Kick-off: lidar robot vacuum with mop

A household brand that sells only online needs a robot that sweeps, vacuums and wet-wipes flats, and maps them by lidar. Its buyers have hard floors, some rugs and pets. Hair jams and parcel damage cause most of its returns today. We plan 100,000 a year, at a factory cost near 85 US dollars with adapter.

- It passes under furniture 110 mm off the floor, measures at most 350 mm either way with the mop on (soft bristles aside), and weighs at most 3.2 kg dry.
- It runs at 14.4 V, draws 30 W on the standard setting, and lasts 60 minutes on it. The fan gives 8 kPa sealed.
- It carries 250 g of dust and water, with room for 140 ml of dust and 110 ml of water. Emptying the dust must not spill the water. A suction station may follow, so leave it a way to the dust from behind.
- It travels at 0.25 m/s or more, crosses 10 mm door strips, stops at stairs, and notices furniture at a push of 5 N or less.
- Whatever stands highest bears 100 N from the side. The packed robot survives a 0.8 m drop.
- The owner clears hair and changes filter and mop without tools, and the battery with one screwdriver.
- It charges on our existing dock: 19 V, 0.6 A, two contacts 72 mm apart under the nose.
- IEC 60335-2-2 applies. Plastic round battery and electronics must not carry a flame.

The maker is an injection moulder with its own assembly line. Its largest press closes with 400 t. Its toolroom builds moulds with straight slides, but no lifters or collapsing cores.

# The design

**What the floor asks of the wheels**

I allow 2.8 kg dry. With 250 g aboard the robot weighs 30 N, about 14 N on each drive wheel and the rest on a front caster.

The door strip sets the wheel. On a 65 mm tyre, a 10 mm edge lies √(32.5² − 22.5²) = 23.5 mm ahead of the axle, so each wheel needs 14 N × 23.5 mm = 0.33 N m. Grip matters more: the edge asks for a coefficient of 23.5/22.5 = 1.04, which only soft blocks that bite can give. A 50 mm tyre would need 1.33. A much larger one does not fit, since this tyre already ends 2.3 mm below its housing's roof, under a deck at 76 mm.

**Heavy things behind, steel in front**

The lidar takes the middle of the deck. A bin lifted out from above would need a hinged lid in the deck, and the turret's bezel reaches 3.5 mm over the bin's front edge. A drawer pulled out to the rear passes under both, so bin, tank and fan go behind the axle, and battery and main board in front.

That puts the mass centre of a full robot roughly over the axle, and the nose would lift at each start. A steel bar of 56 × 25 × 16 mm weighs 174 g and sits 98 mm ahead of the axle. It moves the centre forward by 174 × 98/3050 = 5.6 mm. I estimate that the caster then stays down up to 1.4 m/s², still to be tested. The mass limit leaves room for the bar, and sawn flat bar is cheap.

**Wheels that follow the floor**

A wheel fixed to the chassis spins as soon as the belly rides up. Each wheel therefore hangs on an arm that swings 30° and drops 26 mm. The arm is also the gear case, so no shaft has to cross the pivot. Its spring pulls 10.5 N at 39.5 mm from the pivot, and the axle lies 50 mm behind it: 8.3 N at the tyre. At full drop about 3.7 N remains, and a microswitch reports the wheel hanging.

**One pinion for four gear trains**

Brushless drives would run longer, but the cost aim decides for brushed can motors and shared gears. All four trains start with the same 12-tooth brass pinion. Three share the first gear and all four the second.

The wheels get 4 × 4 × 3.5 = 56:1. At 5,600 rpm that is 100 rpm, or 0.34 m/s; normal driving uses 88 rpm, or 0.30 m/s. With nine tenths passed per stage, 4.5 mN m becomes 0.18 N m. The motor takes about 4 W/14.4 V = 0.28 A for that. The 0.78 A limit thus allows at least 0.5 N m, above the 0.33 N m of the strip. The side brush gets 40:1 and the roller 7.3:1.

Brass, acetal and nylon gears alternate along the wheel trains, so that no plastic runs on its own kind. The gears between pinion and output turn greased on 2 mm steel pins.

**A roller that floats and still seals**

A fixed roller leaves hollows and digs into rugs. This one lies on the floor by its own weight in a housing that pivots 36 mm ahead of it, and moves 4.4 mm up and 1.9 mm down. A thin silicone bellows joins the moving housing to a fixed frame, against which the bin seals.

Hair will wind on, so the roller must come out by hand. The guard unhooks with a fingertip. The roller then tips out of its square socket, whose mating end is tapered for that. The side brush pulls off its square.

One side brush on the right sweeps the wall side. A second would add a motor and a gear case, so the left has only a blank seat.

**Dust goes down, water stays upright**

Tank and dust chamber share one moulding. The tank holds about 40 × 61 × 53 mm = 130 ml, and the dust chamber about 160 ml below and behind the filter. A door in the floor drops the dust while the tank stays upright. A flap behind the chamber keeps a port shut for a later station.

Air leaves through the filter well and a flat duct to the blower. Foam gaskets, squeezed by 27 %, seal the bin to the body at each insertion.

Spinning mops need another drive, so a flat cloth trails behind instead. Its plate presses the pile 0.4 mm on to the floor, and a small pump meters the water.

**Seeing over the deck, feeling ahead**

The lidar is bought in parts and put together on the bench. A fixed cap on four posts protects it, and each post hides about 5.5° of its view. At 100 N, shared evenly, a post bends with 25 N × 5 mm over 4.85 mm³: 26 MPa, about half of what PC-ABS bears.

The bumper moves back 4 mm against 2.2 to 3.5 N of spring. That takes up only 0.011 J, while the loaded robot at 0.34 m/s carries 0.18 J. The front sensor must slow it before contact. Three cliff sensors look down 133 mm from the centre. The front one leaves 45 mm before the trailing caster reaches an edge, which asks for 0.34²/(2 × 0.045) = 1.3 m/s² of braking.

**Moulds with straight slides only**

At this volume nearly every structural piece is injection moulded. The chassis covers at most 680 cm². At 0.4 t/cm² it needs about 270 t, so it can be one piece. Chassis, shell and battery door are flame-retardant PC-ABS V0; bumper and top panel use the plain grade.

Without lifters, a snap hook needs an opening in line with its barb. Guard, bin lid and mop plate therefore have a window at each hook, through which the mould forms it. Wheel housings, gear cases and the roller's housing are PC-ABS V0 too, since motors and encoder boards sit in or against them. Acetal would suit pins and plain bearings better, but it burns.

**Leads, assembly and repair**

The modules are built and closed on the bench, then dropped into the chassis from above. The main board follows, and its leads end in keyed plugs, most of them along its edges. Leads to lidar and keys are long enough to plug in with the top standing beside the chassis. Cups on eight towers centre the shell, and the screws enter from below. Bumper, battery, roller, guard, brush and mop come last.

With mop, bumper, shell and wheel housing off (on the left the blower must go first) and the spring unhooked, the pivot pin slides out and a wheel module lifts away. The battery lies behind a door with one screw.

**Check against the brief**

- Height: met, 96 mm. Width and length: met, 306 and 311 mm with the mop.
- Mass: to be weighed; the allowance is 2.8 kg.
- Running time: open. At their ratings fan, roller, wheels, side brush and lidar take 25 + 12 + 8 + 1.6 + 1.8 = 48 W, which empties a new pack in 46 minutes. The standard setting must slow the fan until the whole robot keeps to 30 W, which is to be measured: 14.4 V × 2.6 Ah/30 W = 75 minutes with a new pack. Once the pack has lost a fifth of its capacity, 60 minutes are left.
- Suction: the blower is rated at 8 kPa sealed. What reaches the floor is to be tested.
- Load and volumes: met, 250 g, 160 ml and 130 ml. The port for a station is there. Emptying without a spill: met while the bin is held level.
- Speed: met, 0.30 m/s in normal driving.
- Door strip: not met on narrow strips with the mop on, else to be tested. Torque suffices, but grip is marginal and the caster's 24 mm roller must climb the strip too. The side brush's soft arms hang 4.4 mm above the floor and the mop plate's front edge only 3 mm, so a narrow, sharp strip catches the mop, which follows 31 mm behind the axle, when the wheels are down again. Its front edge must slope up to the belly; how it climbs is to be tested.
- Stairs: not met in reverse, forwards to be tested. Nothing looks down at the rear, so reversing relies on the map; two more cliff sensors must look down there past the mop, one on each side of the drawer.
- Push of 5 N: not met at the turret; at the bumper to be tested, since the switch levers add to the springs' 3.5 N.
- Side load of 100 N: to be tested; the posts have a twofold reserve if they share it evenly. Parcel drop: to be tested, once the packing is designed; the model has none.
- Care without tools: met for roller, side brush, filter and mop; pulling the caster's snapped-in axle by hand is to be tested. Battery with one screwdriver: open. One screw frees the door, but the pack is plugged in at the top of its bay, with less than 1 mm around it, and needs a strap to pull it out by.
- Dock: met, pads 72 mm apart for 19 V.
- IEC 60335-2-2: not met in the plastic round the boards, else to be tested. V0 plastic encloses the pack. The main board is closed in from the front by the bumper and its inserts, and the key board from above by keys and top panel; these are of plain grades and must become V0 too. The wheel housings and every case that holds a motor are V0 as well, as acetal beside the wheel motors and their encoder boards could burn. The V0 plastic's wear is to be tested at pins and pivots, and where the last gears of roller and side brush turn directly in it. So is whether it cracks round the pressed pins, where grease reaches it.
- Cost: not costed; parts and assembly must be priced against the 85 dollars before release. Brushed motors, shared gears, a single side brush and the trailing mop serve it.

Three weak spots remain. No switch feels a knock on the turret; its cap must work one at 5 N or less, and still bear 100 N. The mop must come off by hand before rugs; the brand has yet to be asked whether its buyers will do that, else the plate needs a lift. The bellows uses up most of the roller's 2 N of weight at full drop, so it must be made softer, with a thinner wall or another fold.

**Falls, knocks and snags not yet cured**

Three changes have still to be worked out, and the model that follows has none of them. The mop reaches beyond the body's rim, so the rear cliff sensors need openings in its plate and cloth, clear of clips and water nozzle. The turret's cap is clamped under its bezel, and needs a mount that gives to a switch. The tapes that hold the cloth begin 4.5 mm behind the mop's front edge, and must make room for its slope. All three hold up the release, the rear sensors first, since a fall could hurt someone.

design.py (build123d, millimetres) builds the pieces and their assembly, and ends with product, the parts list, where each made piece names the folder of its shop programs. Its other words: bodies: what moves as one, the first standing still; joins: how the copies of a body hold; joints: a tree, each at 0 in the pose drawn; stops: copies that meet at the end of a range; couples: gears, screws, belts and cables; followers: pushed along until they touch; rolls: how it runs on the floor; springs: their two ends; cables: drawn only; order: each copy with the way it comes from, and how far; show: about six seconds of the product at work; along: threaded on before the wire is fixed; beside: lies by the product; bends: pressed aside as the other moves; limbs: a latch, tab or flap that bends as part of its piece; yearly: how many are made in a year; spec: the ratings, loads, sizes and flows of such a product; drives: what moves each axis; tools: tool points with their payload. Part 1 of 4:

FILE: design.py
"""Round lidar robot vacuum with a trailing mop. It faces -y; its left side is +x."""

import functools
import math

from build123d import *


NOSE, SKIN, WALL, THIN, DRAFT = 2.5, 3.0, 2.0, 1.5, 0.6
SIDES = (1, -1)  # left, right
PILOT, CLEAR, BOSS = 2.3, 3.2, 6.0  # for 2.9 thread-forming screws
SMALL_PILOT, SMALL_CLEAR, SMALL_BOSS = 1.75, 2.4, 4.8  # for 2.2 thread-forming screws


def polar(radius, angle):
    """A place at that angle from the nose, toward the left."""
    return radius * math.sin(math.radians(angle)), -radius * math.cos(math.radians(angle))


def step(at, length, angle):
    return at[0] + length * math.cos(math.radians(angle)), at[1] + length * math.sin(math.radians(angle))


def bearing(a, b):
    return math.degrees(math.atan2(b[1] - a[1], b[0] - a[0]))


def meet(a, reach_a, b, reach_b):
    """The place at these distances from a and b, left of the line from a to b."""
    d = math.dist(a, b)
    return step(a, reach_a, bearing(a, b) + math.degrees(math.acos((reach_a**2 + d * d - reach_b**2) / (2 * reach_a * d))))


def swung(at, about, angle):
    return step(about, math.dist(at, about), bearing(about, at) + angle)


def pair(*places):
    """Each place, and its twin on the right side."""
    return [(s * x, y) for x, y in places for s in SIDES]


def grown(box, by):
    return box[0] - by, box[1] + by, box[2] - by, box[3] + by


# Body
BELLY, FLOOR, SEAM_Z, UNDER_DECK, DECK, TOP = 10, 12, 20, 71.5, 74, 76
REAR_R, REAR_TOP_R, SPLIT_Y = 147, 146.2, 8
RIM_R, LEDGE_R, LEDGE_Z, LEDGE_TOP = 128.3, 139, 17, 19
RAMP_Y, RAMP_ANGLE, BEVEL_R, BEVEL_RISE = -70, 5, 121, 3.5
DISH_R, SEAT_R = 47, 14.5
TOWERS = pair((131.8, 22), (65.5, -57), (33, -118)) + [(65, 114), (-101.5, 92.5)]  # the last two lie under the mop
TOWER_D, TOWER_BORE, TOWER_TOP, TOWER_CUP = 10.4, 7.4, 60, 2  # a cup on each tower centres the shell's boss
# Fan, bin and tank lie behind the axle. A steel bar over the blank brush seat keeps the caster down without the mop, at starts of 1.4 m/s2
WEIGHT, WEIGHT_Z, WEIGHT_H, WEIGHT_HOLE = (34, 90, -99, -74), 25, 16, 3.4
WEIGHT_SCREWS = [(x, (WEIGHT[2] + WEIGHT[3]) / 2) for x in (WEIGHT[0] + 14, WEIGHT[1] - 14)]
FRONT_RIBS = [((-20, -1), (68, -1)), ((-20, -12), (87.3, -12)), ((-20, -46), (87.3, -46)), ((0, -71), (0, -1)), ((23, -83), (23, -1)), ((65.5, -53), (65.5, -1))]
REAR_RIBS = [((-87.3, -12), (-60, -12)), ((51.5, 76), (115, 76)), ((76, 76), (76, 119))]
SHELL_RIBS = [((-62, -68), (62, -68)), *(((x, -119), (x, -36)) for x in (-42, 42))]
VENT_Y, VENT_Z, VENT_L = (55, 68), (36, 40, 44, 48, 52), 11  # slots for exhaust and speaker in the rear wall

# Top
PANEL_FRONT_R, PANEL_REAR_R, PLATEAU = 132, 141.5, 77.2
PLATEAU_W, SKIRT_W, PLATEAU_Y = 45.5, 53.5, 29
LIDAR, BEZEL_R, BEZEL_Z = (0, -14), 40.5, 75.6
CAP_R, CAP_TOP, CAP_SKIRT, RAIL_R, RAIL_TOP, CAP_POSTS, DISC_T = 33, 96, 90, 35.3, 80, 4, 0.5
PANEL_SCREWS = pair((58, -105), (55, -20), (116, 62)) + [(80, 105), (-103, 82)]
BEZEL_SCREWS = pair((27, -41), (24, 32))
WELL_Z = 68.5  # floor of the wells in which the bosses of panel and bezel stand
KEY_Y, KEY_L, KEY_W, KEY_TRAVEL, LAMP_Y = -96.5, 20, 14.6, 0.25, -81
KEY_BOARD_Z, KEY_BOARD, KEY_SCREWS = 64.4, (-33, 33, -105, -77), pair((29, -96.5))
KEY_SWITCHES, KEY_SOCKET_X = pair((10, KEY_Y)), 12

# Bumper
BUMPER_R, BUMPER_FOOT_R, BUMPER_TOP_R, BUMPER_END, BUMPER_TRAVEL = 153, 150.5, 148, 2, 4
LIP_Z, SHOULDER_Z, BUMPER_TOP = 24, 68, 73.5
STRIP_R, STRIP_Z, STRIP_TOP, STRIP_BOSS_TOP, BEAD_W, BEAD_H = 132.6, 14.6, 16.7, 26, 1.1, 0.6
STRIP_ANGLES = (13, -13, 52, -52, 88.5, -88.5)
STRIP_SCREWS = [polar(146, a) for a in STRIP_ANGLES]
GUIDE_PEGS, GUIDE_D, GUIDE_V = pair((131.3, -30)), 4, 25  # each peg floats in a window whose V centres it
SHELF_R, SHELF_Y = 138.2, 2.4  # the shelf of the shell under the bumper's flange
SURROUND, WINDOW, SIDE_WINDOW, WINDOW_SUNK = (-56, 56, 25.5, 64.5), (-31.5, 31.5, 35.3, 58.5), (-29, -13, 37, 57), 0.7
BUMPER_SPRING_X, BUMPER_SPRING_Y, BUMPER_SPRING_Z, BUMPER_SPRING_D, BUMPER_SPRING_WIRE = 62, (-131, -111), 32, 6, 0.4
BUMP_ANGLE, BUMP_SWITCH_Z = 61, 39  # each switch looks out at its own front quarter, so it feels the nose and its own flank
BUMP_SWITCH, BUMP_STROKE = polar(125, BUMP_ANGLE), BUMPER_TRAVEL * math.cos(math.radians(BUMP_ANGLE))
BUMPER_SWAY = BUMP_STROKE / (math.sin(math.radians(BUMP_ANGLE)) + math.tan(math.radians(GUIDE_V)) * math.cos(math.radians(BUMP_ANGLE)))
CLIFF_R, CLIFF_ANGLES, CLIFF_L, CLIFF_W, CLIFF_TOP, CLIFF_CATCH = 133, (0, 60.5, -60.5), 26, 9, 23.5, 17.9
FRONT_SENSOR_SCREWS, WALL_SENSOR_SCREWS, SENSOR_Z = pair((22, -125.5)), [(-131.3, -8.5), (-131.3, -19)], 37

# Gearing. Heights in a gear case count from the motor's face. Teeth, pins and journals are packed with PTFE grease before a case is shut.
FINE, COARSE, SHIFT, BACKLASH = 0.5, 0.7, 0.3, 0.06
PINION_T, GEAR_T, WHEEL_T, SIDE_T, IDLER_T, ROLLER_T = 12, 48, 42, 30, 32, 22
FINE_CENTRES = FINE * (PINION_T + GEAR_T) / 2
LAYER_1, LAYER_2, LAYER_3, CASE_ROOF, CASE_H = 1.9, 4.7, 7.5, 11.5, 13
GEAR_W, OUTPUT_W, GEAR_BORE = 2.5, 3.8, 2.15
PIN_D, PIN_Z, PIN_L, SHORT_PIN_L, PIN_SLACK, PIN_CAP = 2, 0.5, 12, 10, 0.5, 0.5
PIN_BOSS, RECESS_D, RECESS, END_PLAY = 4, 4.6, 1.2, 0.15  # a boss round each pin reaches into its gear
SECOND_H, REACH = CASE_ROOF - LAYER_2 - END_PLAY, RECESS - END_PLAY
PINION_Z, PINION_W, PINION_BORE = 1.7, 2.8, 25.4 * 5 / 64
CAN_D, CAN_L, SHORT_CAN_L, LIDAR_CAN_L, CAN_BOSS, CAN_SCREWS, SHAFT_D = 24.4, 30.8, 18.3, 12.3, 6.4, 8.5, 2  # 370, 320 and 300 size can motors

# Drive wheels; places in the side view are (y, z)
TYRE_X, TYRE_D, TYRE_W, TREAD_D, HUB_D, BLOCKS = 100, 65, 19, 61, 55, 26
AXLE, PIVOT, WHEEL_MOTOR, ARM_X, DROP = (12, TYRE_D / 2), (-38, 23.5), (-35, 42), 110.1, 30
WHEEL_GEAR_1 = step(WHEEL_MOTOR, FINE_CENTRES, -3)
WHEEL_GEAR_2 = meet(WHEEL_GEAR_1, FINE_CENTRES, AXLE, COARSE * (PINION_T + WHEEL_T) / 2)
ARM_SHAPE = [(*WHEEL_MOTOR, 14), (*WHEEL_GEAR_1, 14.6), (*WHEEL_GEAR_2, 14.6), (*AXLE, 17.4)]
ARM_SCREWS, ARM_RIM, EAR_D = [(25, 47.5), (2, 55.8), (-46.5, 31)], 9.5, 5.6
ARM_EAR, ARM_EAR_R, ARM_EAR_ROOT_R, HOOK_D = (-42, 63), 3.2, 6, 3.4
STOP_TOE, STOP_LAND, STOP_L = 4, 4, 26  # the lower stop runs out along the housing's roof, before and behind its face
SPRING_X, SPRING_POST_Y, SPRING_D, SPRING_WIRE = 115.8, 42, 6.3, 0.7
PIVOT_D, PIVOT_SEAT, PIVOT_BORE, PIVOT_L, BARREL_END, BARREL_TOP = 3, 3.05, 3.1, 45, -21.2, 14.1
PIVOT_ROOM, PIVOT_LUG = (85.2, 131.2), 3.1  # the pin slips into its lugs; with the wheel housing off it pulls out, and the wheel module lifts away
AXLE_D, AXLE_L, AXLE_HEX, AXLE_HEAD, BUSH_D, BUSH_L, BUSH_Z = 3.94, 26.8, 6, 2.2, 8, 3, (-9, 4.2)
KNURL_D, KNURL_L = 3.5, 8.5  # the axle's knurled end passes the bushes freely, and the hub stops on its shoulder
WELL, WELL_FRONT, ARM_WELL_REAR = (88.5, 124.5, -51, 47.5), -23.5, 35
HOUSING_WALL, HOUSING_TOP, HOUSING_FOOT, COLLAR_D, COLLAR_H = 1.8, 69, 2.6, 4.5, 0.8  # a collar on each boss locates the housing
HOUSING_SCREWS = [(100.5, -56.7), (130.3, 1), (95, 53.2)]
SWITCH_PITCH, SWITCH_TABS, SWITCH_T, SWITCH_PRESSED, LEVER_HINGE = 6.5, 5.08, 5.8, 6.1, (-5.4, 5.3)
MOTOR_DROPPED = swung(WHEEL_MOTOR, PIVOT, -DROP)
DROP_SWITCH, DROP_SWITCH_Z = (77.5, MOTOR_DROPPED[0] + CAN_D / 2 + SWITCH_PRESSED), 35
SWITCH_SEATS = [(DROP_SWITCH, DROP_SWITCH_Z, 0), (BUMP_SWITCH, BUMP_SWITCH_Z, BUMP_ANGLE)]  # place, height and turn

# Caster
CASTER, CASTER_WELL_D, CASTER_ROOF, STEM_SEAT = (0, -97), 50, 36, 43.6
FORK_D, FORK_TOP, TRAIL, CASTER_D, CASTER_W, STEM_L = 45, 34, 9, 24, 19, 17
STEM_HEAD = [(3.4, 0), (3.4, 1.1), (3, 1.5), (0, 1.5)]

# Roller module
ROLLER, ROLLER_X, ROLLER_R, CORE_R, ROLLER_L = (28, 19), 4.5, 19, 10, 136
TUNNEL_R, TUNNEL_WALL, TUNNEL_X = 20, 1.8, (-73.2, 85)
GUARD_W, GUARD_Y, GUARD_Z, MOUTH_W, MOUTH_Y = 155, (3.8, 54), (8.2, 3.6), 135, (10, 46)
GUARD_RIBS = (ROLLER_X - MOUTH_W / 6, ROLLER_X + MOUTH_W / 6)
LATCH_X, LATCH_W, HOOK_LEDGE, FELT_L = (ROLLER_X - 49, ROLLER_X + 49), 12, FLOOR + THIN + 0.05, 29
GUARD_HOOKS = ((GUARD_Y[0], 1), (ROLLER[0] + TUNNEL_R + TUNNEL_WALL + 2.8, -1))  # the back of each hook, and the way its barb points
CHEVRON, GROOVE_R, CHANNEL_R, CHANNEL_WALL, BLADE_T, BRISTLE_T = 4.5, 8.8, 12.8, 1.2, 1.6, 3.2  # each row stands 4 deep between two rails
FLOAT_PIVOT, FLOAT, SAG = (-8, PIVOT[1]), 7, 3  # the roller lies on the floor by its weight, and follows it 4.4 up and 1.9 down
TRUNNION_D, TRUNNION_END, THRUST_X, FLOAT_LUG = 4.6, 89.6, 86.2, (57.5, 19)
OUTLET, OUTLET_END, BEAD, NOTCH = (-28, 37, 21, 37.5), 52.6, 0.8, (-32, 41, 17.5)
FOLDS, FOLD_DEPTH, FOLD_WALL, SEAL_LIP = ((51.4, 54), (57, 59.3)), 5.5, 0.55, 0.8  # of the bellows
ROLLER_MOTOR = (20, 53.3)
ROLLER_GEAR = step(ROLLER_MOTOR, FINE_CENTRES, -35)
ROLLER_IDLER = meet(ROLLER, COARSE * (IDLER_T + ROLLER_T) / 2, ROLLER_GEAR, COARSE * (IDLER_T + PINION_T) / 2)
ROLLER_SHAPE = [(*ROLLER_MOTOR, 13.6), (*ROLLER_GEAR, 14.6), (*ROLLER_IDLER, 13.9), (*ROLLER, 10.8)]
ROLLER_CASE_SCREWS, ROLLER_LID_SCREW, ROLLER_RIM, SQUARE = [(11.8, 21), (42.8, 24)], (34.8, 61.5), 10, 5
CAP_X, CAP_L, CAP_W, ROLLER_TILT = 75.5, 7.3, 14, 7  # bearing cap of the roller's idle end; against the housing's end wall it leaves 0.5 of end float

# Side brush; its gear case hangs under the motor, so places in it are (x, -y) from the brush
BRUSH, BRUSH_ANGLE, BRUSH_HUB_R, BRUSH_ARM_R, BRUSH_R, BRUSH_ARMS = (-86, -87), -125, 13.5, 28, 78, 3
TUFT_Z, TUFT_SLOPE, TUFT_ROOT, TUFT_T = 12.4, 13, 22, 1.8  # moulded in straight, the tufts reach 6 below the floor, which bends them
SIDE_MOTOR_Z, SQUARE_Z, BARB_Z = 37, 12.7, 17.5
SIDE_GEAR_1 = step((0, 0), FINE_CENTRES, -60)
SIDE_GEAR_2 = meet(SIDE_GEAR_1, FINE_CENTRES, (0, 0), COARSE * (PINION_T + SIDE_T) / 2)
SIDE_MOTOR = step(SIDE_GEAR_1, FINE_CENTRES, 108)  # off the brush's axis, so that its pinion clears the second gear's rim
SIDE_SHAPE = [(0, 0, 13.4), (*SIDE_GEAR_1, 14.6), (*SIDE_GEAR_2, 14.6), (*SIDE_MOTOR, 13.4)]
SIDE_LID_SCREWS, SIDE_FEET = [(20.3, -2.5), (-17, 0)], [(14, 14.2), (7, -30.6)]

# Battery, pads and boards
DOOR, DOOR_SCREW, DOOR_SEAT, DOOR_TABS = (-60.5, -19.5, -76, 0.5), (-40, -80), 11.6, (-50, -30)
BAY, BAY_ROOF, BATTERY_Z = (-59.2, -20.8, -73.5, -1.5), 53, 15.7
PACK_SOCKET, PACK_SOCKET_SIZE, PACK_SOCKET_Z = (-40, -70.2), (11, 4.2), 60  # the pack plugs in as it is pushed home, ahead of its cells' ends
PACK_SOCKET_SCREWS = [(PACK_SOCKET[0] + s * 8.4, PACK_SOCKET[1]) for s in SIDES]
PAD_X, PAD_Y, PAD_W, PAD_L, PAD_T, PAD_TAB, PAD_LEG, PAD_FOLD = 36, -97, 21.2, 21, 0.4, 5, NOSE + 0.42, 2.5
BOARD_T, BOARD_Z = 1.6, 48
BOARD_OUTLINE = [(-56, -112), (58, -112), (58, -2), (-15, -2), (-15, -81), (-56, -81)]
BOARD_SCREWS = [(-51.5, -107.5), (51.5, -107.5), (53.5, -6.5), (-10.5, -6.5)]
SOCKETS = {  # on the main board: place and turn
    "battery": (-10, -68.5, 90), "roller": (-10, -55.5, 90), "pump": (-10, -45.5, 90), "keys": (12, -52, 0), "lidar": (53.5, -38, 90), "fan": (53.5, -51, 90), "speaker": (53.5, -62, 90),
    "left wheel": (53.5, -77, 90), "left cliff": (53.5, -94, 90), "left bump": (43, -108, 0), "front sensor": (4, -108, 0), "front cliff": (-10, -108, 0), "pads": (-24, -108, 0),
    "right bump": (-43.5, -108, 0), "side brush": (-51.5, -98, 90), "right cliff": (-51.5, -88, 90), "right wheel": (-39, -85, 0), "wall sensor": (-24, -85, 0), "presence": (11, -71.7, 0),
}
PUMP, PUMP_D, NOZZLE = (-101, 75), 16, (-109.5, 86)
SPEAKER_R, SPEAKER_ANGLE, SPEAKER_Z, SPEAKER_D = 136.75, -115, VENT_Z[2], 23  # it stands behind the right vent

# Lidar and air path
LIDAR_MOTOR, LIDAR_SCREWS, LIDAR_Z, BELT_Z = (0, 27), pair((36, -26), (27, 14)), 66, 69
HEAD_R, HEAD_PITCH_R, PULLEY_PITCH_R, BELT_D = 28, 27.75, 4.75, 1.5
FAN, FAN_R, FAN_Z, FAN_TOP, FAN_LUGS = (82, 79.5), 29, 35, 52.3, [(115, 78), (58, 103.5)]
DUCT_Z, DUCT_TOP, DUCT_MOUTH, DUCT_SCREWS = 53.3, 64.7, 64.25, [step(FAN, 25, a) for a in (-15, 150)]
GASKET_T, STRIP_T, MOUNT_H = 2.4, 2.1, 3  # the bin's foam gaskets and sealing strips are squeezed by 27 to 29%, the fan's grommets by 14%
BULKHEAD, BULKHEAD_TOP, EXHAUST = (61.3, 63.7), 53.2, (117, 121, 52, 70)

# Bin and tank
BIN_X, BIN_Y, BIN_Z, BIN_TOP, FASCIA_X, TANK_X = (-85, 50), 66, 12.2, 67.5, 85, -42
BIN_DECK, BIN_TRAVEL = BIN_TOP + 1.7, 100  # drawn so far, it is clear of body and mop
INLET, AIR_OUT, PORT = (-25, 34, 23, 38), (18, 42.5, 55, 64.5), (18, 36, 18.3, 34)
INLET_FLAP_T, PORT_FLAP_T = 0.5, 1.5  # the first opens at 70 Pa, the second stays shut at 8 kPa
FILTER, FILTER_Z, FILTER_LEDGE, NIPPLE, FILLER = (-40.8, 47.8, 67.9, 127.8), 45, BIN_DECK - THIN, (-62, 60), (-63, 96)
HATCH, FILTER_WELL, LID_CATCH_Z, LID_LEG_W = grown(FILTER, 0.1), grown(FILTER, -2), 61, 10
HEPA_Z, HEPA_SEAL, HEPA_SEAL_Z = FILTER_Z + THIN + 3, grown(FILTER_WELL, -1.2), 2  # a foam strip in the filter's rim seals it in the well, under the outlet
DUST_FLOOR, DUST_HOLE, DUST_DOOR, DUST_DOOR_TOP, DUST_SEAT = 18, (-35.5, 42.5, 74.8, 122.6), (-40.4, 47.4, 71, 127.4), 13.9, 15.4  # the bin empties downward, with the tank upright
DUST_HINGE, DUST_HINGE_X, DUST_PIN_D, DUST_SWING = (67.6, 14.5), (-28, 35), 2.2, 120
LATCH_SLOT, LATCH_BAR, GRIP, GRIP_LIP, GRIP_ROOF = (-12.2, 12.2, 129.5, 133.8), (132.1, 133.4, 19.5, 22.5), (-11.9, 11.9, 129.8, 144.6), 23.5, 28.4
SHAFT, PORT_WALL_Y, CATCH_Z, CATCH_TRAVEL, CATCH_SEAT = (-12.2, 12.2, 135.5, 143.7), 129.8, 45, 2.2, 30
HOOK, CATCH_SPRING_WIRE = (-6, 6, 137, 140.6), 0.45

# Mop
MOP_CENTRE, MOP_R, MOP_FRONT, MOP_NOTCH, CLOTH_T, HEM_W = (0, 12), 145, 43, (-77, 86, 64), 3.4, 2.5
PLATE_Z, PLATE_TOP, TAPE_SEAT = 3, 6, 4.4  # the plate backs the whole cloth, and presses its pile 0.4 on to the floor
MOP_CLIPS, CLIP_Z, CLIP_W, CLIP_L, GUTTER_Y = pair((112, 64), (92, 102)), 16, 4, 6, 86
DRIP_HOLES = pair(*[(20 + 40 * k, GUTTER_Y) for k in range(3)])
TAIL, TAIL_D, TAIL_W = (153.5, 5.8), 9, 8
BIN_SENSOR, MOP_SENSOR, MAGNET_T = (-50, 45), (-93.5, 62), 1.5
TAPE_SIZE, TAPES = (36, 10), [*((ROLLER_X + x, MOP_NOTCH[2] + 9.5) for x in (-58.5, -19.5, 19.5, 58.5)), *pair((112, MOP_FRONT + 9.5), (45, 125))]  # six hold the leading edge

ADAPTER, HANK, BARREL_PLUG, PLUG_PITCH, PIN_SLEEVE = (-243, 121, 14), (-231, 250), (-221, 226, 4), 19, 10

ACROSS = Plane.YZ  # outlines in (y, z), drawn along x
ALONG = Plane((0, 0, 0), (-1, 0, 0), (0, 1, 0))  # outlines in (-x, z), drawn along y


# Sketches and features that the pieces share


def poly(*points, r=0):
    turn = sum(a[0] * b[1] - b[0] * a[1] for a, b in zip(points, points[1:] + points[:1]))
    face = Face(Wire.make_polygon(points if turn > 0 else points[::-1]))
    return face.fillet_2d(r, face.vertices()) if r else face


def rect(x0, x1, y0, y1, r=0):
    return poly((x0, y0), (x1, y0), (x1, y1), (x0, y1), r=r)


def around(at, width, length):
    return at[0] - width / 2, at[0] + width / 2, at[1] - length / 2, at[1] + length / 2


def disc(d, at=(0, 0)):
    return Face(Wire.make_circle(d / 2, Plane((*at, 0))))


def discs(d, places):
    return [disc(d, at) for at in places]


def hull(circles, inset=0):
    """The outline of a band laid round circles (x, y, radius)."""
    circles = [(x, y, r - inset) for x, y, r in circles]
    outer = [max(circles, key=lambda c: c[0] * math.cos(math.radians(k / 2)) + c[1] * math.sin(math.radians(k / 2)) + c[2]) for k in range(720)]
    outer = [c for c, before in zip(outer, outer[-1:] + outer) if c != before]
    following = outer[1:] + outer[:1]
    normals = [bearing(a, b) - math.degrees(math.acos((a[2] - b[2]) / math.dist(a[:2], b[:2]))) for a, b in zip(outer, following)]
    edges = []
    for a, b, start, end in zip(outer, following, normals[-1:] + normals, normals):
        edges.append(Edge.make_three_point_arc(*(step(a, a[2], t) for t in (start, start + (end - start) % 360 / 2, end))))
        edges.append(Edge.make_line(step(a, a[2], end), step(b, b[2], end)))
    return Face(Wire(edges))


def slot(a, b, width):
    return hull([(*a, width / 2), (*b, width / 2)])


def inset(face, by):
    return Face(face.faces()[0].outer_wire().offset_2d(-by))


def flipped(outline):
    return outline.mirror(Plane.YZ)


def both(*outlines):
    """Outlines of the left side, with their twins on the right."""
    return [*outlines, *map(flipped, outlines)]


def prism(outlines, start, end, draft=DRAFT, along="z"):
    """Outlines drawn from start to end, their sides leaning in by the draft. Along x they are in (y, z), along y in (x, z)."""
    solids = []
    for outline in outlines if isinstance(outlines, list) else [outlines]:
        for face in (flipped(outline) if along == "y" else outline).faces():
            face = face if face.normal_at().Z > 0 else -face
            way = Vector(0, 0, abs(end - start))
            solid = Solid.extrude_taper(face, way, draft) if draft else Solid.extrude(face, way)
            solid = solid if end > start else solid.mirror(Plane.XY)
            solids.append({"x": ACROSS, "y": ALONG, "z": Plane.XY}[along].location * Pos(0, 0, start) * solid)
    return solids


def turned(*profile, at=(0, 0)):
    """A profile of (radius, height) turned about an upright axis."""
    return Pos(*at) * Rot(0, 0, 90) * Solid.revolve(Plane.XZ.location * poly(*profile), 360, Axis.Z)


def pad(outlines, start, end, draft=DRAFT, along="z"):
    add(prism(outlines, start, end, draft, along))


def pocket(outlines, start, end, draft=DRAFT, along="z"):
    add(prism(outlines, start, end, draft, along), mode=Mode.SUBTRACT)


def pierce(outlines, start, end, along="z"):
    pocket(outlines, start, end, 0, along)


def cored(d, places, mouth, floor, along="z"):
    """Holes that taper from their mouths, as the mould's pins do."""
    pocket(discs(d + 0.05, places), mouth, floor, 0.55, along)


def lead_in(d, places, mouth, way, size=0.4, along="z"):
    """A chamfer at the mouth of holes that run that way, 1 or -1, along the axis."""
    pocket(discs(d + 2 * size, places), mouth, mouth + way * (size + 0.15), 45, along)


def trim(outline, start, end, along="z"):
    add(prism(outline, start, end, 0, along), mode=Mode.INTERSECT)


def remove(*solids):
    add(list(solids), mode=Mode.SUBTRACT)


def half(solid, y0, y1, lean=0):
    """What lies between two cuts across the robot, which lean toward the nose above the seam."""
    shifts = [((SEAM_Z - z) * math.tan(math.radians(lean)), z) for z in (-1, 100)]
    return solid.intersect(prism(poly(*[(y0 + dy, z) for dy, z in shifts], *[(y1 + dy, z) for dy, z in shifts[::-1]]), -200, 200, 0, "x")[0]).solids()[0]


def other_hand(piece):
    with BuildPart() as twin:
        add(piece.mirror(Plane.YZ))
    return twin.part


def teeth(module, count, shift):
    """A 20 degree involute spur gear with a tooth on +x."""
    pitch = module * count / 2
    base, tip, root = pitch * math.cos(math.radians(20)), pitch + module * (1 + shift), pitch - module * (1.25 - shift)
    involute = lambda r: math.tan(a := math.acos(min(base / r, 1))) - a
    thick = module * (math.pi / 2 + 2 * shift * math.tan(math.radians(20))) - BACKLASH
    side = lambda r: math.degrees(thick / 2 / pitch + involute(pitch) - involute(r))
    radii, edges = (root, (max(base, root) + tip) / 2, tip), []
    for k in range(count):
        mid = 360 * k / count
        rising, falling = ([step((0, 0), r, mid + way * side(r)) for r in radii] for way in (-1, 1))
        edges += [Edge.make_three_point_arc(*rising), Edge.make_line(rising[-1], falling[-1]), Edge.make_three_point_arc(*falling[::-1])]
        edges.append(Edge.make_line(falling[0], step((0, 0), root, mid + 360 / count - side(root))))
    return Face(Wire(edges))


def hexagon(across_flats):
    return poly(*[step((0, 0), across_flats / math.sqrt(3), 60 * k) for k in range(6)])


def motor_screws(motor, gear):
    return [step(motor, CAN_SCREWS, bearing(motor, gear) + a) for a in (90, -90)]


# Chassis


def under_belly(lift=0):
    """What lies under the ramp of the nose, in the two brush dishes, and under the bevels beside the wheels."""
    rise = math.tan(math.radians(RAMP_ANGLE))
    ramp = poly((RAMP_Y + 10, BELLY + lift - 10 * rise), (RAMP_Y - 75, BELLY + lift + 75 * rise), (RAMP_Y - 75, 0), (RAMP_Y + 10, 0))
    fall = (LEDGE_Z - BELLY) / (DISH_R - SEAT_R)
    dish = [(0, 0), (DISH_R + 3, 0), (DISH_R + 3, BELLY + lift - 3 * fall), (SEAT_R, LEDGE_Z + lift), (0, LEDGE_Z + lift)]
    flank = half(turned((BEVEL_R, 0), (REAR_R + 1, 0), (REAR_R + 1, BELLY + lift + BEVEL_RISE), (BEVEL_R, BELLY + lift)), -4, MOP_FRONT + 1.2 * lift, 30)
    return [*prism(ramp, -150, 150, 0, "x"), *(turned(*dish, at=at) for at in pair(BRUSH)), flank, flank.mirror(Plane.YZ)]


def ramp_z(y):
    return BELLY + (RAMP_Y - y) * math.tan(math.radians(RAMP_ANGLE))


def pad_place(side):
    """The face of a charging pad's plinth."""
    return Pos(side * PAD_X, PAD_Y, ramp_z(PAD_Y) - 0.4) * Rot(-RAMP_ANGLE, 0, 0) * Rot(0, 0, 90)


def at_cliffs(outline):
    return [Rot(0, 0, a) * Pos(0, -CLIFF_R) * outline for a in CLIFF_ANGLES]


def door_outline(play):
    return rect(*grown(DOOR, play), r=4) + slot(DOOR_SCREW, (DOOR_SCREW[0], DOOR[2] + 2), 9 + 2 * play)


def over_door(lift):
    """What lies that far above the belly, round the battery door."""
    return prism(rect(*grown(DOOR, 14)), BELLY + lift, 30, 0)[0].cut(*under_belly(lift))


def switch_holes(at, way, turn):
    """The inner or the outer mounting hole of a switch and of its twin: one takes a peg, the other a screw."""
    return pair(step(at, way * SWITCH_PITCH / 2, turn))


def guide_window(peg):
    """Where a peg of the bumper can go: back, or sideways up the V, as far as presses either switch home."""
    rise = BUMPER_SWAY * math.tan(math.radians(GUIDE_V))
    return hull([(peg[0] + x, peg[1] + y, GUIDE_D / 2 + 0.02) for x, y in ((0, 0), (BUMPER_SWAY, rise), (0, BUMPER_TRAVEL), (-BUMPER_SWAY, rise))])


def trunnion_seat():
    return rect(WELL[0] - 0.5, TRUNNION_END + 0.1, FLOAT_PIVOT[0] - 4.6, FLOAT_PIVOT[0] + 4.6)


def pivot_lug(play):
    return hull([(*PIVOT, 3.6 + play), (PIVOT[0], PIVOT[1] - 1.5, 3.7 + play)])


def float_seat():
    return swung(FLOAT_LUG, FLOAT_PIVOT, -SAG)[1] - 0.02


def side_feet():
    return [(BRUSH[0] + u, BRUSH[1] - v) for u, v in SIDE_FEET]


def chassis_room(lift):
    with BuildPart() as room:
        add(half(turned((0, BELLY + lift), (BEVEL_R - lift / 3, BELLY + lift), (RIM_R - 0.5 - 0.8 * lift, 14 + 0.7 * lift), (RIM_R - 0.9 * lift, LEDGE_TOP), (RIM_R - 0.9 * lift, 30), (0, 30)), -200, SPLIT_Y + lift, 1))
        add(half(turned((0, BELLY + lift), (REAR_R - lift - 0.1, BELLY + lift), (REAR_R - lift + 0.1, 30), (0, 30)), SPLIT_Y + lift, 200, 1))
        remove(*under_belly(lift))
    return room.part


def make_chassis():
    foot, curb = BELLY + 0.5, PIVOT[1]
    with BuildPart() as chassis:
        add(half(turned((0, BELLY), (LEDGE_R, BELLY), (LEDGE_R, LEDGE_TOP), (0, LEDGE_TOP)), -200, SPLIT_Y, 1))
        add(half(turned((0, BELLY), (REAR_R - 1.3, BELLY), (REAR_R - 0.15, BELLY + 1.2), (REAR_R, SEAM_Z), (0, SEAM_Z)), SPLIT_Y, 200, 1))
        remove(half(chassis_room(NOSE), -200, 0), half(chassis_room(WALL), 0, 200), *chassis_room(WALL).intersect(Compound(prism(both(rect(*WELL, r=1.2)), 0, 40, 0))).solids())
        pierce(rect(-FASCIA_X - 0.3, FASCIA_X + 0.3, 100, 150), FLOOR, 30)  # the bin's doorway
        # wheel wells
        add([c.cut(r) for c, r in zip(prism(both(rect(*grown(WELL, HOUSING_WALL + 0.1), r=3)), foot, curb), prism(both(rect(*WELL, r=1.2)), curb, BELLY))])
        for x in (WELL[0] - 0.05 - PIVOT_LUG, WELL[1] + 0.05):
            pad(both(rect(x, x + PIVOT_LUG, PIVOT[0] - 3.8, PIVOT[0] + 3.8)), foot, PIVOT[1] - 1.5, 0.5)
            for s in SIDES:
                pad(pivot_lug(0), s * (x + 0.12), s * (x + PIVOT_LUG - 0.12), 0, "x")
        pad(both(rect(PIVOT_ROOM[0] - THIN, PIVOT_ROOM[0] + 0.6, PIVOT[0] - 1.3, PIVOT[0] + 1.3)), foot, curb - 0.1, 0.5)  # stops the pivot pin's inner end
        pad([disc(11, (x + math.copysign(0.5, x), y + 1.5)) for x, y in GUIDE_PEGS], LEDGE_Z, LEDGE_TOP, 0)
        # bin bay
        bay = poly((BIN_X[0] - 2.6, BULKHEAD[0]), (BIN_X[1] + 2.6, BULKHEAD[0]), (BIN_X[1] + 2.6, 133.6), (BIN_X[1] + 0.2, 134.4), (BIN_X[1] + 0.2, BULKHEAD[1]), (BIN_X[0] - 0.2, BULKHEAD[1]), (BIN_X[0] - 0.2, 115.6), (BIN_X[0] - 2.6, 113.8))
        pad(bay, foot, BULKHEAD_TOP)
        pad(rect(NIPPLE[0] - 9, NIPPLE[0] + 9, *BULKHEAD), foot, NIPPLE[1] + 4)
        pad((disc(287) - disc(281.8)) & rect(BIN_X[1] + 1, FASCIA_X + 3, 0, 150), foot, UNDER_DECK - 1, 0.5)
        pocket(rect(*NOTCH[:2], BULKHEAD[0] - 1, BULKHEAD[1] + 1), BULKHEAD_TOP + 1, NOTCH[2])
        pierce(slot(NIPPLE, (NIPPLE[0], NIPPLE[1] + 10), 7), BULKHEAD[0] - 1, BULKHEAD[1] + 1, "y")
        # battery box, caster well, screw towers
        add(prism(door_outline(1.8), foot, 20, 0)[0].cut(over_door(3.8)))
        pad(rect(*grown(BAY, WALL), r=3), foot, BAY_ROOF + WALL, 0.5)
        pad(disc(CASTER_WELL_D + 2 * SKIN, CASTER), foot, CASTER_ROOF + SKIN)
        pad(disc(8, CASTER), CASTER_ROOF, STEM_SEAT)
        pad(discs(TOWER_D + 0.4, TOWERS), foot, TOWER_TOP + TOWER_CUP, 0.5)
        # ribs, bosses, pegs and cradles
        pad(both(rect(WELL[1] + 1, TOWERS[0][0], TOWERS[0][1] - 4.6, TOWERS[0][1] + 4.6)), foot, curb)
        pad([slot(a, b, 1.4) for a, b in FRONT_RIBS + REAR_RIBS], foot, FLOOR + 9)
        pad(rect(ROLLER_X + GUARD_W / 2 + 0.9, WELL[0] - 1, FLOAT_LUG[0] - 1.6, FLOAT_LUG[0] + 0.6), foot, float_seat())  # the roller housing's lower stop
        pad(discs(SMALL_BOSS, PACK_SOCKET_SCREWS), BAY_ROOF + 1, PACK_SOCKET_Z)
        pad([rect(*around(at, CLIP_W + 4.4, CLIP_L + 3.6), r=1) for at in MOP_CLIPS], foot, CLIP_Z)
        bosses = [(pair(*HOUSING_SCREWS), curb), (BOARD_SCREWS, BOARD_Z), (FAN_LUGS, FAN_Z), (FRONT_SENSOR_SCREWS + WALL_SENSOR_SCREWS, SENSOR_Z), ([DOOR_SCREW], 21)]
        add([s for places, top in [*bosses, (WEIGHT_SCREWS, WEIGHT_Z)] for s in prism(discs(BOSS, places), foot, top, 0.5)])
        pad(discs(COLLAR_D, pair(*HOUSING_SCREWS)), curb, curb + COLLAR_H, 15)
        pad(discs(SMALL_BOSS, side_feet()), foot, SIDE_MOTOR_Z - CASE_H)
        for at, z, turn in SWITCH_SEATS:
            pad(discs(4.4, switch_holes(at, -1, turn) + switch_holes(at, 1, turn)), foot, z)
            pad(discs(1.9, switch_holes(at, -1, turn)), z, z + 4, 0)
            pierce(discs(1.5, switch_holes(at, 1, turn)), z - 4.4, z)
        pad(discs(BOSS, pair((SPRING_X, SPRING_POST_Y))), foot, ARM_EAR[1] - 4, 0.5)
        pad(discs(HOOK_D, pair((SPRING_X, SPRING_POST_Y))), ARM_EAR[1] - 4, ARM_EAR[1] + 3)
        pad(both(rect(SPRING_X - 1.3, SPRING_X + 1.3, ARM_WELL_REAR + 0.2, WELL[3] - 0.3)), foot, ARM_EAR[1] - 5, 0.5)  # web against the spring's pull
        pad(both(rect(SPRING_X - 1.3, SPRING_X + 1.3, SPRING_POST_Y, WELL[3] + 1)), foot, curb - 0.2, 0.5)
        seat = BUMPER_SPRING_Y[1]
        pad(both(rect(BUMPER_SPRING_X - 4.9, BUMPER_SPRING_X + 4.9, seat - 7, seat + 1.8)), foot, BUMPER_SPRING_Z + 4, 0.5)
        pierce(both(slot((BUMPER_SPRING_X, BUMPER_SPRING_Z), (BUMPER_SPRING_X, 45), BUMPER_SPRING_D + 0.3)), seat - 8, seat, "y")
        pocket(both(rect(BUMPER_SPRING_X - 3, BUMPER_SPRING_X + 3, seat - 5.2, seat - 1.6)), BUMPER_SPRING_Z + 1, LEDGE_TOP)
        pad(at_cliffs(rect(*around((0, 0), CLIFF_L + 3, CLIFF_W + 3), r=3)), LEDGE_Z, CLIFF_TOP - 1.5)
        pad(Rot(0, 0, SPEAKER_ANGLE) * Pos(0, -SPEAKER_R) * rect(-7, 7, -0.35, 2), foot, SPEAKER_Z + 4)
        pad(Rot(0, 0, SPEAKER_ANGLE) * Pos(0, -SPEAKER_R) * rect(-0.9, 0.9, -4.5, 1), foot, SPEAKER_Z - SPEAKER_D / 2 - 0.05)
        pad([disc(PUMP_D + 3.2, PUMP)], foot, FLOOR + 14)
        pad(disc(BOSS, NOZZLE), foot, FLOOR + 8)
        # underside
        remove(half(turned((BEVEL_R - 1.7, BELLY - 1), (RIM_R - 0.5, 14), (RIM_R, LEDGE_Z), (150, LEDGE_Z), (150, BELLY - 1)), -200, SPLIT_Y + 0.05, 1))
        remove(*under_belly())
        pad(disc(2 * SEAT_R - 1, (-BRUSH[0], BRUSH[1])), LEDGE_Z + 0.5, LEDGE_Z - 1, 5)  # blank seat for a second brush
        add([pad_place(s) * prism(rect(*around((0, 0), PAD_W + 3.5, PAD_L + 6), r=2), 1.6, 0, 8)[0] for s in SIDES])
        remove(prism(door_outline(0.2), 0, 20, 0)[0].cut(over_door(WALL)))
        pocket(rect(*BAY, r=1.5), BELLY, BAY_ROOF, 0.5)
        pierce([rect(x - 4.3, x + 4.3, BAY[3] - 1, DOOR[3] + 0.2) for x in DOOR_TABS], BELLY, FLOOR + 2)
        pierce([rect(x - 4.3, x + 4.3, DOOR[3] + 0.1, DOOR[3] + 3) for x in DOOR_TABS], FLOOR, 18)
        pierce(rect(*grown(around(PACK_SOCKET, *PACK_SOCKET_SIZE), 0.15)), BAY_ROOF - 1, BAY_ROOF + WALL)
        cored(SMALL_PILOT, PACK_SOCKET_SCREWS, PACK_SOCKET_Z, BAY_ROOF + THIN)
        pocket(disc(CASTER_WELL_D, CASTER), BELLY - 1, CASTER_ROOF)
        pad(disc(9, CASTER), CASTER_ROOF + 1, FORK_TOP + 0.6)
        pocket(discs(TOWER_BORE, TOWERS), BELLY - 1, TOWER_TOP - WALL, 0.5)
        cored(BOSS - 0.12, TOWERS, TOWER_TOP + TOWER_CUP, TOWER_TOP)
        lead_in(BOSS - 0.1, TOWERS, TOWER_TOP + TOWER_CUP, -1, 0.9)
        # openings
        pierce(both(rect(WELL[0] + 0.2, ARM_X + 1, WELL_FRONT, WELL[3] - 0.2, r=1.5) + rect(WELL[0] + 5, WELL[1] - 0.2, WELL_FRONT, ARM_WELL_REAR, r=1.5)), 0, curb)
        pad(both(trunnion_seat()), curb, BELLY, 0.5)
        pierce(rect(TUNNEL_X[0] - 0.6, ROLLER_X + GUARD_W / 2 + 0.6, GUARD_Y[0] - 0.6, BULKHEAD[0] - 0.5, r=1) + rect(-85.4, -70, 16, 41, r=1) + rect(70, TUNNEL_X[1] + 0.7, 5, 51.2, r=1), 0, FLOOR + 1)
        pierce(at_cliffs(rect(*around((0, 0), CLIFF_L, CLIFF_W), r=1.5)), BELLY, CLIFF_TOP)
        pierce(at_cliffs(rect(*around((0, 0), CLIFF_L + 1.6, 5.9))), LEDGE_Z, CLIFF_CATCH)
        pierce([guide_window(at) for at in GUIDE_PEGS], LEDGE_Z, LEDGE_TOP + 1)
        pierce([rect(*around((x, y + 0.1 + s * PAD_W / 2), PAD_TAB + 1, 1.5)) for x, y in pair((PAD_X, PAD_Y)) for s in SIDES], 0, LEDGE_Z)
        pocket([rect(*around(at, CLIP_W + 1, CLIP_L + 0.2)) for at in MOP_CLIPS], CLIP_Z, BELLY - 1, 0.5)
        pocket([rect(*around(at, CLIP_W + 4.2, CLIP_L + 3.4)) for at in MOP_CLIPS], BELLY, BELLY + 2, 42)  # these mouths find the mop's hooks from 2 aside
        pierce([disc(12.3, BRUSH), disc(2, NOZZLE)], 0, FLOOR + 9)
        cored(3, [NOZZLE], FLOOR + 8, FLOOR + 2)  # the 3.4 hose is pushed in
        pierce([disc(AXLE_D + 0.2, CASTER), *discs(CLEAR, TOWERS)], FORK_TOP, TOWER_TOP + 1)
        pocket(disc(PUMP_D + 0.45, PUMP), FLOOR + 14, FLOOR)
        remove(*[s for places, top in bosses[:-1] for s in prism(discs(PILOT + 0.05, places), top + COLLAR_H, top - 9, 0.55)])
        cored(PILOT, WEIGHT_SCREWS, WEIGHT_Z, WEIGHT_Z - 7)
        cored(PILOT, [DOOR_SCREW], 22, BELLY)
        pierce(discs(SMALL_PILOT, side_feet()), SIDE_MOTOR_Z - CASE_H - 5.6, SIDE_MOTOR_Z)
        for s in SIDES:
            pierce(disc(PIVOT_SEAT, PIVOT), s * PIVOT_ROOM[0], s * PIVOT_ROOM[1], "x")
            lead_in(PIVOT_SEAT, [PIVOT], s * (WELL[1] + PIVOT_LUG), -s, 0.5, "x")
            pierce(disc(TRUNNION_D + 0.4, FLOAT_PIVOT), s * (WELL[0] - 3), s * (TRUNNION_END + 1), "x")
    return chassis.part


def make_nose_weight():
    with BuildPart() as weight:
        extrude(rect(*WEIGHT), WEIGHT_H)
        pierce(discs(WEIGHT_HOLE, WEIGHT_SCREWS), 0, WEIGHT_H)
    return weight.part


def make_battery_door():
    with BuildPart() as door:
        pad(door_outline(0), BELLY, 20, 0)
        remove(over_door(WALL))
        pad([rect(x - 0.7, x + 0.7, -58, -6) for x in DOOR_TABS], FLOOR - 0.5, BATTERY_Z)  # the pack lies on these ribs
        pad([rect(x - 4, x + 4, BAY[3] - 2, DOOR[3]) for x in DOOR_TABS], FLOOR - 0.5, FLOOR + 1.5, 0)
        pad([rect(x - 4, x + 4, DOOR[3] - 1, DOOR[3] + 2) for x in DOOR_TABS], FLOOR + 0.1, FLOOR + 1.5, 0)
        remove(*under_belly())
        pierce(disc(CLEAR, DOOR_SCREW), 0, 20)
        pierce(disc(6.2, DOOR_SCREW), 0, DOOR_SEAT)
    return door.part


def make_charging_pad(folded=True):
    """The plate lies under z = 0; two tabs rise through the floor and are folded over it."""
    out, bend = PAD_W / 2, PAD_T
    with BuildPart() as piece:
        with BuildSketch(Plane.XZ):
            with BuildLine():
                leg = [(out - PAD_T / 2, PAD_LEG + PAD_T / 2), (out - PAD_T / 2 - PAD_FOLD, PAD_LEG + PAD_T / 2)] if folded else [(out - PAD_T / 2, PAD_LEG + PAD_FOLD)]
                FilletPolyline(*[(-x, z) for x, z in leg[::-1]], (PAD_T / 2 - out, -PAD_T / 2), (out - PAD_T / 2, -PAD_T / 2), *leg, radius=bend + PAD_T / 2)
                offset(amount=PAD_T / 2, kind=Kind.INTERSECTION)
            make_face()
        extrude(amount=PAD_TAB / 2, both=True)
        pad(rect(*around((0, 0), PAD_W - 2 * (bend + PAD_T) - 0.6, PAD_L), r=1), -PAD_T, 0, 0)
    return piece.part


# Shell, panel and turret


def bezel_outline(play):
    return slot(LIDAR, (0, PLATEAU_Y), 2 * (BEZEL_R + play))


def key_outline(play):
    """The left key."""
    face = rect(0.2 - play, KEY_L + play, KEY_Y - KEY_W / 2 - play, KEY_Y + KEY_W / 2 + play)
    return face.fillet_2d(5.5 + play, face.vertices().group_by(Axis.X)[-1])


def float_stop():
    """Where the roller's gear case meets the deck, as (y, z)."""
    y, z = swung(ROLLER_MOTOR, FLOAT_PIVOT, FLOAT)
    return y, z + ROLLER_SHAPE[0][2]


def vents(side):
    return prism([slot((y - VENT_L / 2 + 1, z), (y + VENT_L / 2 - 1, z), 2) for y in VENT_Y for z in VENT_Z], side * 122, side * 150, 0, "x")

def make_shell():
    wells = PANEL_SCREWS + BEZEL_SCREWS
    with BuildPart() as shell:
        add(half(turned((0, DECK), (PANEL_REAR_R + 0.3, DECK), (PANEL_REAR_R + 0.35, TOP - 0.3), (144, TOP - 0.3), (REAR_TOP_R, 72.5), (REAR_R, SEAM_Z), (0, SEAM_Z)), SPLIT_Y, 200, DRAFT))
        remove(half(turned((0, UNDER_DECK), (142.8, UNDER_DECK), (REAR_TOP_R - SKIN, 70.6), (REAR_R - SKIN, SEAM_Z), (0, SEAM_Z)), SPLIT_Y + THIN, 200, -DRAFT))
        pocket(rect(-135.4, 135.4, 0, SPLIT_Y + 4), SEAM_Z, UNDER_DECK)
        add(half(turned((0, DECK), (PANEL_FRONT_R - 1, DECK), (PANEL_FRONT_R - 0.9, 71.2), (141, 71.2), (141, 69.3), (PANEL_FRONT_R - 2.9, 69.3), (PANEL_FRONT_R - 3, UNDER_DECK), (0, UNDER_DECK)), -200, SPLIT_Y))
        pierce(rect(-150, 150, -150, SPLIT_Y) - disc(2 * SHELF_R, (0, SHELF_Y)), 60, 80)
        pad(both(rect(134.6, 136.8, -4, SPLIT_Y + 1)), 70, 28, 0.5)  # closes the gap behind the bumper's ends
        pocket(rect(-FASCIA_X - 0.7, FASCIA_X + 0.7, 100, 150), SEAM_Z, UNDER_DECK, 0.5)
        remove(*vents(1), *vents(-1))
        # bosses and wells
        skirt = disc(2 * SHELF_R - 0.2, (0, SHELF_Y)) - disc(2 * SHELF_R - 4.4, (0, SHELF_Y))
        pad([skirt & rect(30, 150, -150, -82), skirt & rect(-150, -30, -150, -82)], 70, SENSOR_Z + 3, 0.5)  # the wall behind the bumper
        pad(discs(BOSS, TOWERS), UNDER_DECK + 1, TOWER_TOP)
        pad(discs(SMALL_BOSS, LIDAR_SCREWS) + discs(SMALL_BOSS, KEY_SCREWS), UNDER_DECK + 1, LIDAR_Z)
        pad(discs(8.4, wells), UNDER_DECK + 1, WELL_Z - THIN)
        pad([slot(a, b, 1.3) for a, b in SHELL_RIBS], UNDER_DECK + 1, UNDER_DECK - 4)
        pad(rect(TUNNEL_X[0] - 9, TUNNEL_X[0] - 2, float_stop()[0] - 1, float_stop()[0] + 1), UNDER_DECK + 1, float_stop()[1] + 0.03)
        pocket(discs(SMALL_BOSS + 0.5, wells), DECK, WELL_Z)
        pierce(discs(SMALL_CLEAR, wells), 60, DECK)
        cored(PILOT, TOWERS, TOWER_TOP, UNDER_DECK)
        cored(SMALL_PILOT, LIDAR_SCREWS + KEY_SCREWS, LIDAR_Z, UNDER_DECK)
        pierce([disc(2 * HEAD_R + 5, LIDAR), rect(*around((0, KEY_Y), 2 * KEY_L + 5, KEY_W + 5), r=3), disc(4, (0, LAMP_Y)), rect(HOOK[0] - 1, HOOK[1] + 1, HOOK[2] - 1.5, HOOK[3] + 0.15)], 70, TOP)
    return shell.part


def plateau_outline(wide, narrow):
    left = [(wide, PLATEAU_Y), (wide, -77), (narrow, -91), (narrow, -140)]
    points = [(-x, y) for x, y in left] + left[::-1]
    return Wire([*(Edge.make_line(a, b) for a, b in zip(points, points[1:])), Edge.make_three_point_arc(left[0], (0, PLATEAU_Y + wide), points[0])])


def make_top_panel():
    edge = lambda z: turned((0, DECK), (PANEL_FRONT_R, DECK), (PANEL_FRONT_R, z - 1), (PANEL_FRONT_R - 5, z), (0, z))
    with BuildPart() as panel:
        add(Solid.make_loft([Pos(0, 0, TOP) * plateau_outline(SKIRT_W, PLATEAU_W + 0.8), Pos(0, 0, PLATEAU) * plateau_outline(PLATEAU_W, PLATEAU_W - 0.01)], ruled=True))
        pad(Face(plateau_outline(PLATEAU_W + 0.8, PLATEAU_W + 0.79)), TOP - 1.5, TOP, 0)
        add(edge(PLATEAU), mode=Mode.INTERSECT)
        add(edge(TOP))
        pad(disc(2 * PANEL_REAR_R) & poly((-150, 14), (-125, 0), (125, 0), (150, 14), (150, 150), (-150, 150)), DECK, TOP, 0)
        pocket(slot((0, -75), (0, PLATEAU_Y), 2 * PLATEAU_W - 3), DECK, PLATEAU - WALL, 20)
        pad(discs(SMALL_BOSS, PANEL_SCREWS), DECK + 0.5, WELL_Z)
        pierce(discs(SMALL_PILOT, PANEL_SCREWS), WELL_Z, DECK + 0.2)
        pierce([bezel_outline(0.15), key_outline(0.25) + flipped(key_outline(0.25)), disc(1.3, (0, LAMP_Y))], 70, 80)
    return panel.part


def make_bezel():
    with BuildPart() as bezel:
        pad(bezel_outline(0), DECK, PLATEAU + 0.3, 1)
        chamfer(bezel.edges().group_by(Axis.Z)[-1], 0.4)
        pocket(bezel_outline(-THIN), DECK, BEZEL_Z, 1)
        pad(discs(SMALL_BOSS - 0.4, BEZEL_SCREWS), BEZEL_Z + 0.5, WELL_Z)
        cored(SMALL_PILOT, BEZEL_SCREWS, WELL_Z, BEZEL_Z)
        pierce(disc(2 * RAIL_R + 0.4, LIDAR), 70, 80)
    return bezel.part


def make_turret_cap():
    post = poly((HEAD_R + 0.9, CAP_TOP - WALL), (HEAD_R + 1.4, DECK), (CAP_R + 1, DECK), (CAP_R + 1, RAIL_TOP - 1), (CAP_R + 0.25, RAIL_TOP - 0.5), (CAP_R + 0.05, CAP_SKIRT), (CAP_R - 0.5, CAP_SKIRT + 1), (CAP_R - 0.5, CAP_TOP - WALL))
    brace = poly((CAP_R - 1, RAIL_TOP - 1), (RAIL_R - 0.3, RAIL_TOP - 1), (CAP_R - 0.1, CAP_SKIRT + 1), (CAP_R - 1, CAP_SKIRT + 1))
    drafted = lambda outline, width, root, tip: prism(outline, -2, 2, 0, "x")[0].intersect(*prism(rect(-width / 2, width / 2, HEAD_R, RAIL_R + 1), root, tip)).solids()[0]
    post_parts = drafted(post, 3, CAP_TOP - WALL, DECK), drafted(brace, 2.4, RAIL_TOP - 1, CAP_SKIRT + 1)
    with BuildPart() as cap:
        add(turned((0, CAP_TOP - DISC_T), (CAP_R - 0.5, CAP_TOP - DISC_T), (CAP_R - 0.25, CAP_TOP - 0.8), (CAP_R - 0.2, CAP_TOP - 2.8), (CAP_R, CAP_TOP - 3), (CAP_R + 0.05, CAP_SKIRT), (CAP_R - 1.8, CAP_SKIRT), (CAP_R - 1.9, CAP_TOP - DISC_T - 1.8), (0, CAP_TOP - DISC_T - 1.8)))
        add(turned((CAP_R + 0.3, DECK), (CAP_R + 0.2, RAIL_TOP - 0.4), (CAP_R + 0.7, RAIL_TOP), (RAIL_R - 0.7, RAIL_TOP), (RAIL_R - 0.1, RAIL_TOP - 0.6), (RAIL_R, BEZEL_Z), (RAIL_R + 2.5, BEZEL_Z), (RAIL_R + 2.5, DECK)))
        add([Rot(0, 0, 180 + 360 * k / CAP_POSTS) * part for part in post_parts for k in range(CAP_POSTS)])
        pierce(discs(SMALL_BOSS, [(x, y - LIDAR[1]) for x, y in BEZEL_SCREWS[:2]]), 70, 78)  # keyed by the bezel's bosses
    return cap.part


def make_cap_disc():
    with BuildPart() as plate:
        extrude(disc(2 * CAP_R - 1.2), DISC_T)
    return plate.part


def make_key():
    switch_top = KEY_BOARD_Z + BOARD_T + 5
    with BuildPart() as key:
        pad(key_outline(0), DECK + 0.2, PLATEAU + 0.15, 1)
        chamfer(key.edges().group_by(Axis.Z)[-1], 0.3)
        pad(key_outline(1.4) & rect(0.2, 30, -120, -80), DECK - 0.2, PLATEAU - WALL - 0.35, 0)
        pocket(key_outline(-1.3), DECK - 0.2, PLATEAU - 1.3, 1)
        pad(disc(3, KEY_SWITCHES[0]), PLATEAU - 1, switch_top)
    return key.part


# Bumper


def bumper_skin(depth):
    """The bumper's upright wall, that far under its surface."""
    lean = (BUMPER_FOOT_R - BUMPER_TOP_R) / (SHOULDER_Z - LIP_Z)
    return turned((0, 0), (BUMPER_FOOT_R + lean * LIP_Z - depth, 0), (BUMPER_FOOT_R - lean * (90 - LIP_Z) - depth, 90), (0, 90))


def face_of(box, r, along="y"):
    """An outline on the nose, or on the right flank, drawn through the bumper."""
    return prism(rect(*box, r=r), -160, -125, 0, along)[0]


def striker():
    """The left gusset inside the bumper; its face stands square to the switch, a quarter of a millimetre off the lever."""
    face, z = step(BUMP_SWITCH, SWITCH_PRESSED + BUMP_STROKE, BUMP_ANGLE - 90), BUMP_SWITCH_Z + SWITCH_T / 2
    front, rear = step(face, -0.5, BUMP_ANGLE), step(face, 7.5, BUMP_ANGLE)
    plan = prism(poly(front, rear, step(rear, 25, BUMP_ANGLE - 90), step(front, 38, -91.5)), z - 2, z + 2, 0)[0]
    wedge = prism(poly((-50, z - 0.8), (-50, z + 0.8), (-110, z + 1.4), (-110, z - 1.4)), 100, 160, 0, "x")[0]
    return plan.intersect(wedge).solids()[0]


def make_bumper():
    lip_foot = STRIP_TOP + 1.5
    with BuildPart() as bumper:
        add(half(turned((137, BUMPER_TOP), (141.5, BUMPER_TOP), (BUMPER_TOP_R, SHOULDER_Z), (BUMPER_FOOT_R, LIP_Z), (BUMPER_R - 0.6, LIP_Z), (BUMPER_R - 0.1, LIP_Z - 0.6), (BUMPER_R, lip_foot), (BUMPER_R - WALL, lip_foot),
                        (BUMPER_R - WALL - 0.1, LIP_Z - WALL), (BUMPER_FOOT_R - SKIN + 0.1, LIP_Z - WALL), (BUMPER_TOP_R - SKIN, SHOULDER_Z - 1.1), (140.8, BUMPER_TOP - WALL), (137, BUMPER_TOP - WALL + 0.1)), -200, BUMPER_END))
        pad(discs(5.4, STRIP_SCREWS), STRIP_BOSS_TOP, STRIP_TOP + 0.9)
        pad([Rot(0, 0, a) * rect(-1, 1, -149.2, -146) for a in STRIP_ANGLES], STRIP_BOSS_TOP, LIP_Z - WALL)
        pad([Rot(0, 0, a) * rect(-1, 1, -145, -135.3) for a in STRIP_ANGLES if abs(a) != 52], STRIP_BOSS_TOP, LEDGE_TOP + 0.2)  # these ride on the chassis' ledge
        pierce(discs(SMALL_PILOT, STRIP_SCREWS), STRIP_TOP, STRIP_BOSS_TOP)
        seat = BUMPER_SPRING_Y[0]
        inner = prism(both(rect(*around((BUMPER_SPRING_X, BUMPER_SPRING_Z), 7, 2))), -140, seat, 0.5, "y") + both(striker())
        add([rib.intersect(bumper_skin(1)).solids()[0] for rib in inner])  # spring seats and switch strikers
        pad(discs(3.8, pair((BUMPER_SPRING_X, BUMPER_SPRING_Z))), seat - 4.2, seat + 5, 1, "y")
        remove(face_of(grown(SURROUND, 0.15), 7.15).cut(bumper_skin(1)), face_of(grown(WINDOW, 4), 3))
        remove(face_of(grown(SIDE_WINDOW, 0.15), 2.15, "x").cut(bumper_skin(WINDOW_SUNK + 1.1)), face_of(grown(SIDE_WINDOW, -2), 1, "x"))
    return bumper.part


def nose_boss(depth):
    with BuildPart() as boss:
        add(turned((0, 25 + depth), (148.4 - depth, 25 + depth), (BUMPER_R - depth, 32 + depth / 2), (BUMPER_R - depth, 61 - depth / 2), (147 - depth, 64.6 - depth), (0, 64.6 - depth)))
        trim(poly((-27, -156 + 1.3 * depth), (27, -156 + 1.3 * depth), (55, -133.3 + 1.3 * depth), (-55, -133.3 + 1.3 * depth)), 0, 90)
        add(face_of(grown((-46, 46, 26.3, 64), -depth), 9 - depth), mode=Mode.INTERSECT)
    return boss.part


def make_surround():
    with BuildPart() as surround:
        add(face_of(SURROUND, 7).intersect(bumper_skin(-0.2)))
        add(nose_boss(0))
        remove(bumper_skin(1), nose_boss(2.2))
        remove(face_of(grown(WINDOW, 0.15), 2.15).cut(*prism(disc(2 * BUMPER_R - 2.4), 0, 90, 0)), face_of(grown(WINDOW, -1.8), 1))
    return surround.part


def make_front_window():
    with BuildPart() as window:
        add(face_of(WINDOW, 2))
        trim(disc(2 * BUMPER_R) - disc(2 * BUMPER_R - 2.4), 0, 90)
    return window.part


def make_side_window():
    with BuildPart() as window:
        add(face_of(SIDE_WINDOW, 2, "x").intersect(bumper_skin(WINDOW_SUNK)))
        remove(bumper_skin(WINDOW_SUNK + 1.1))
    return window.part
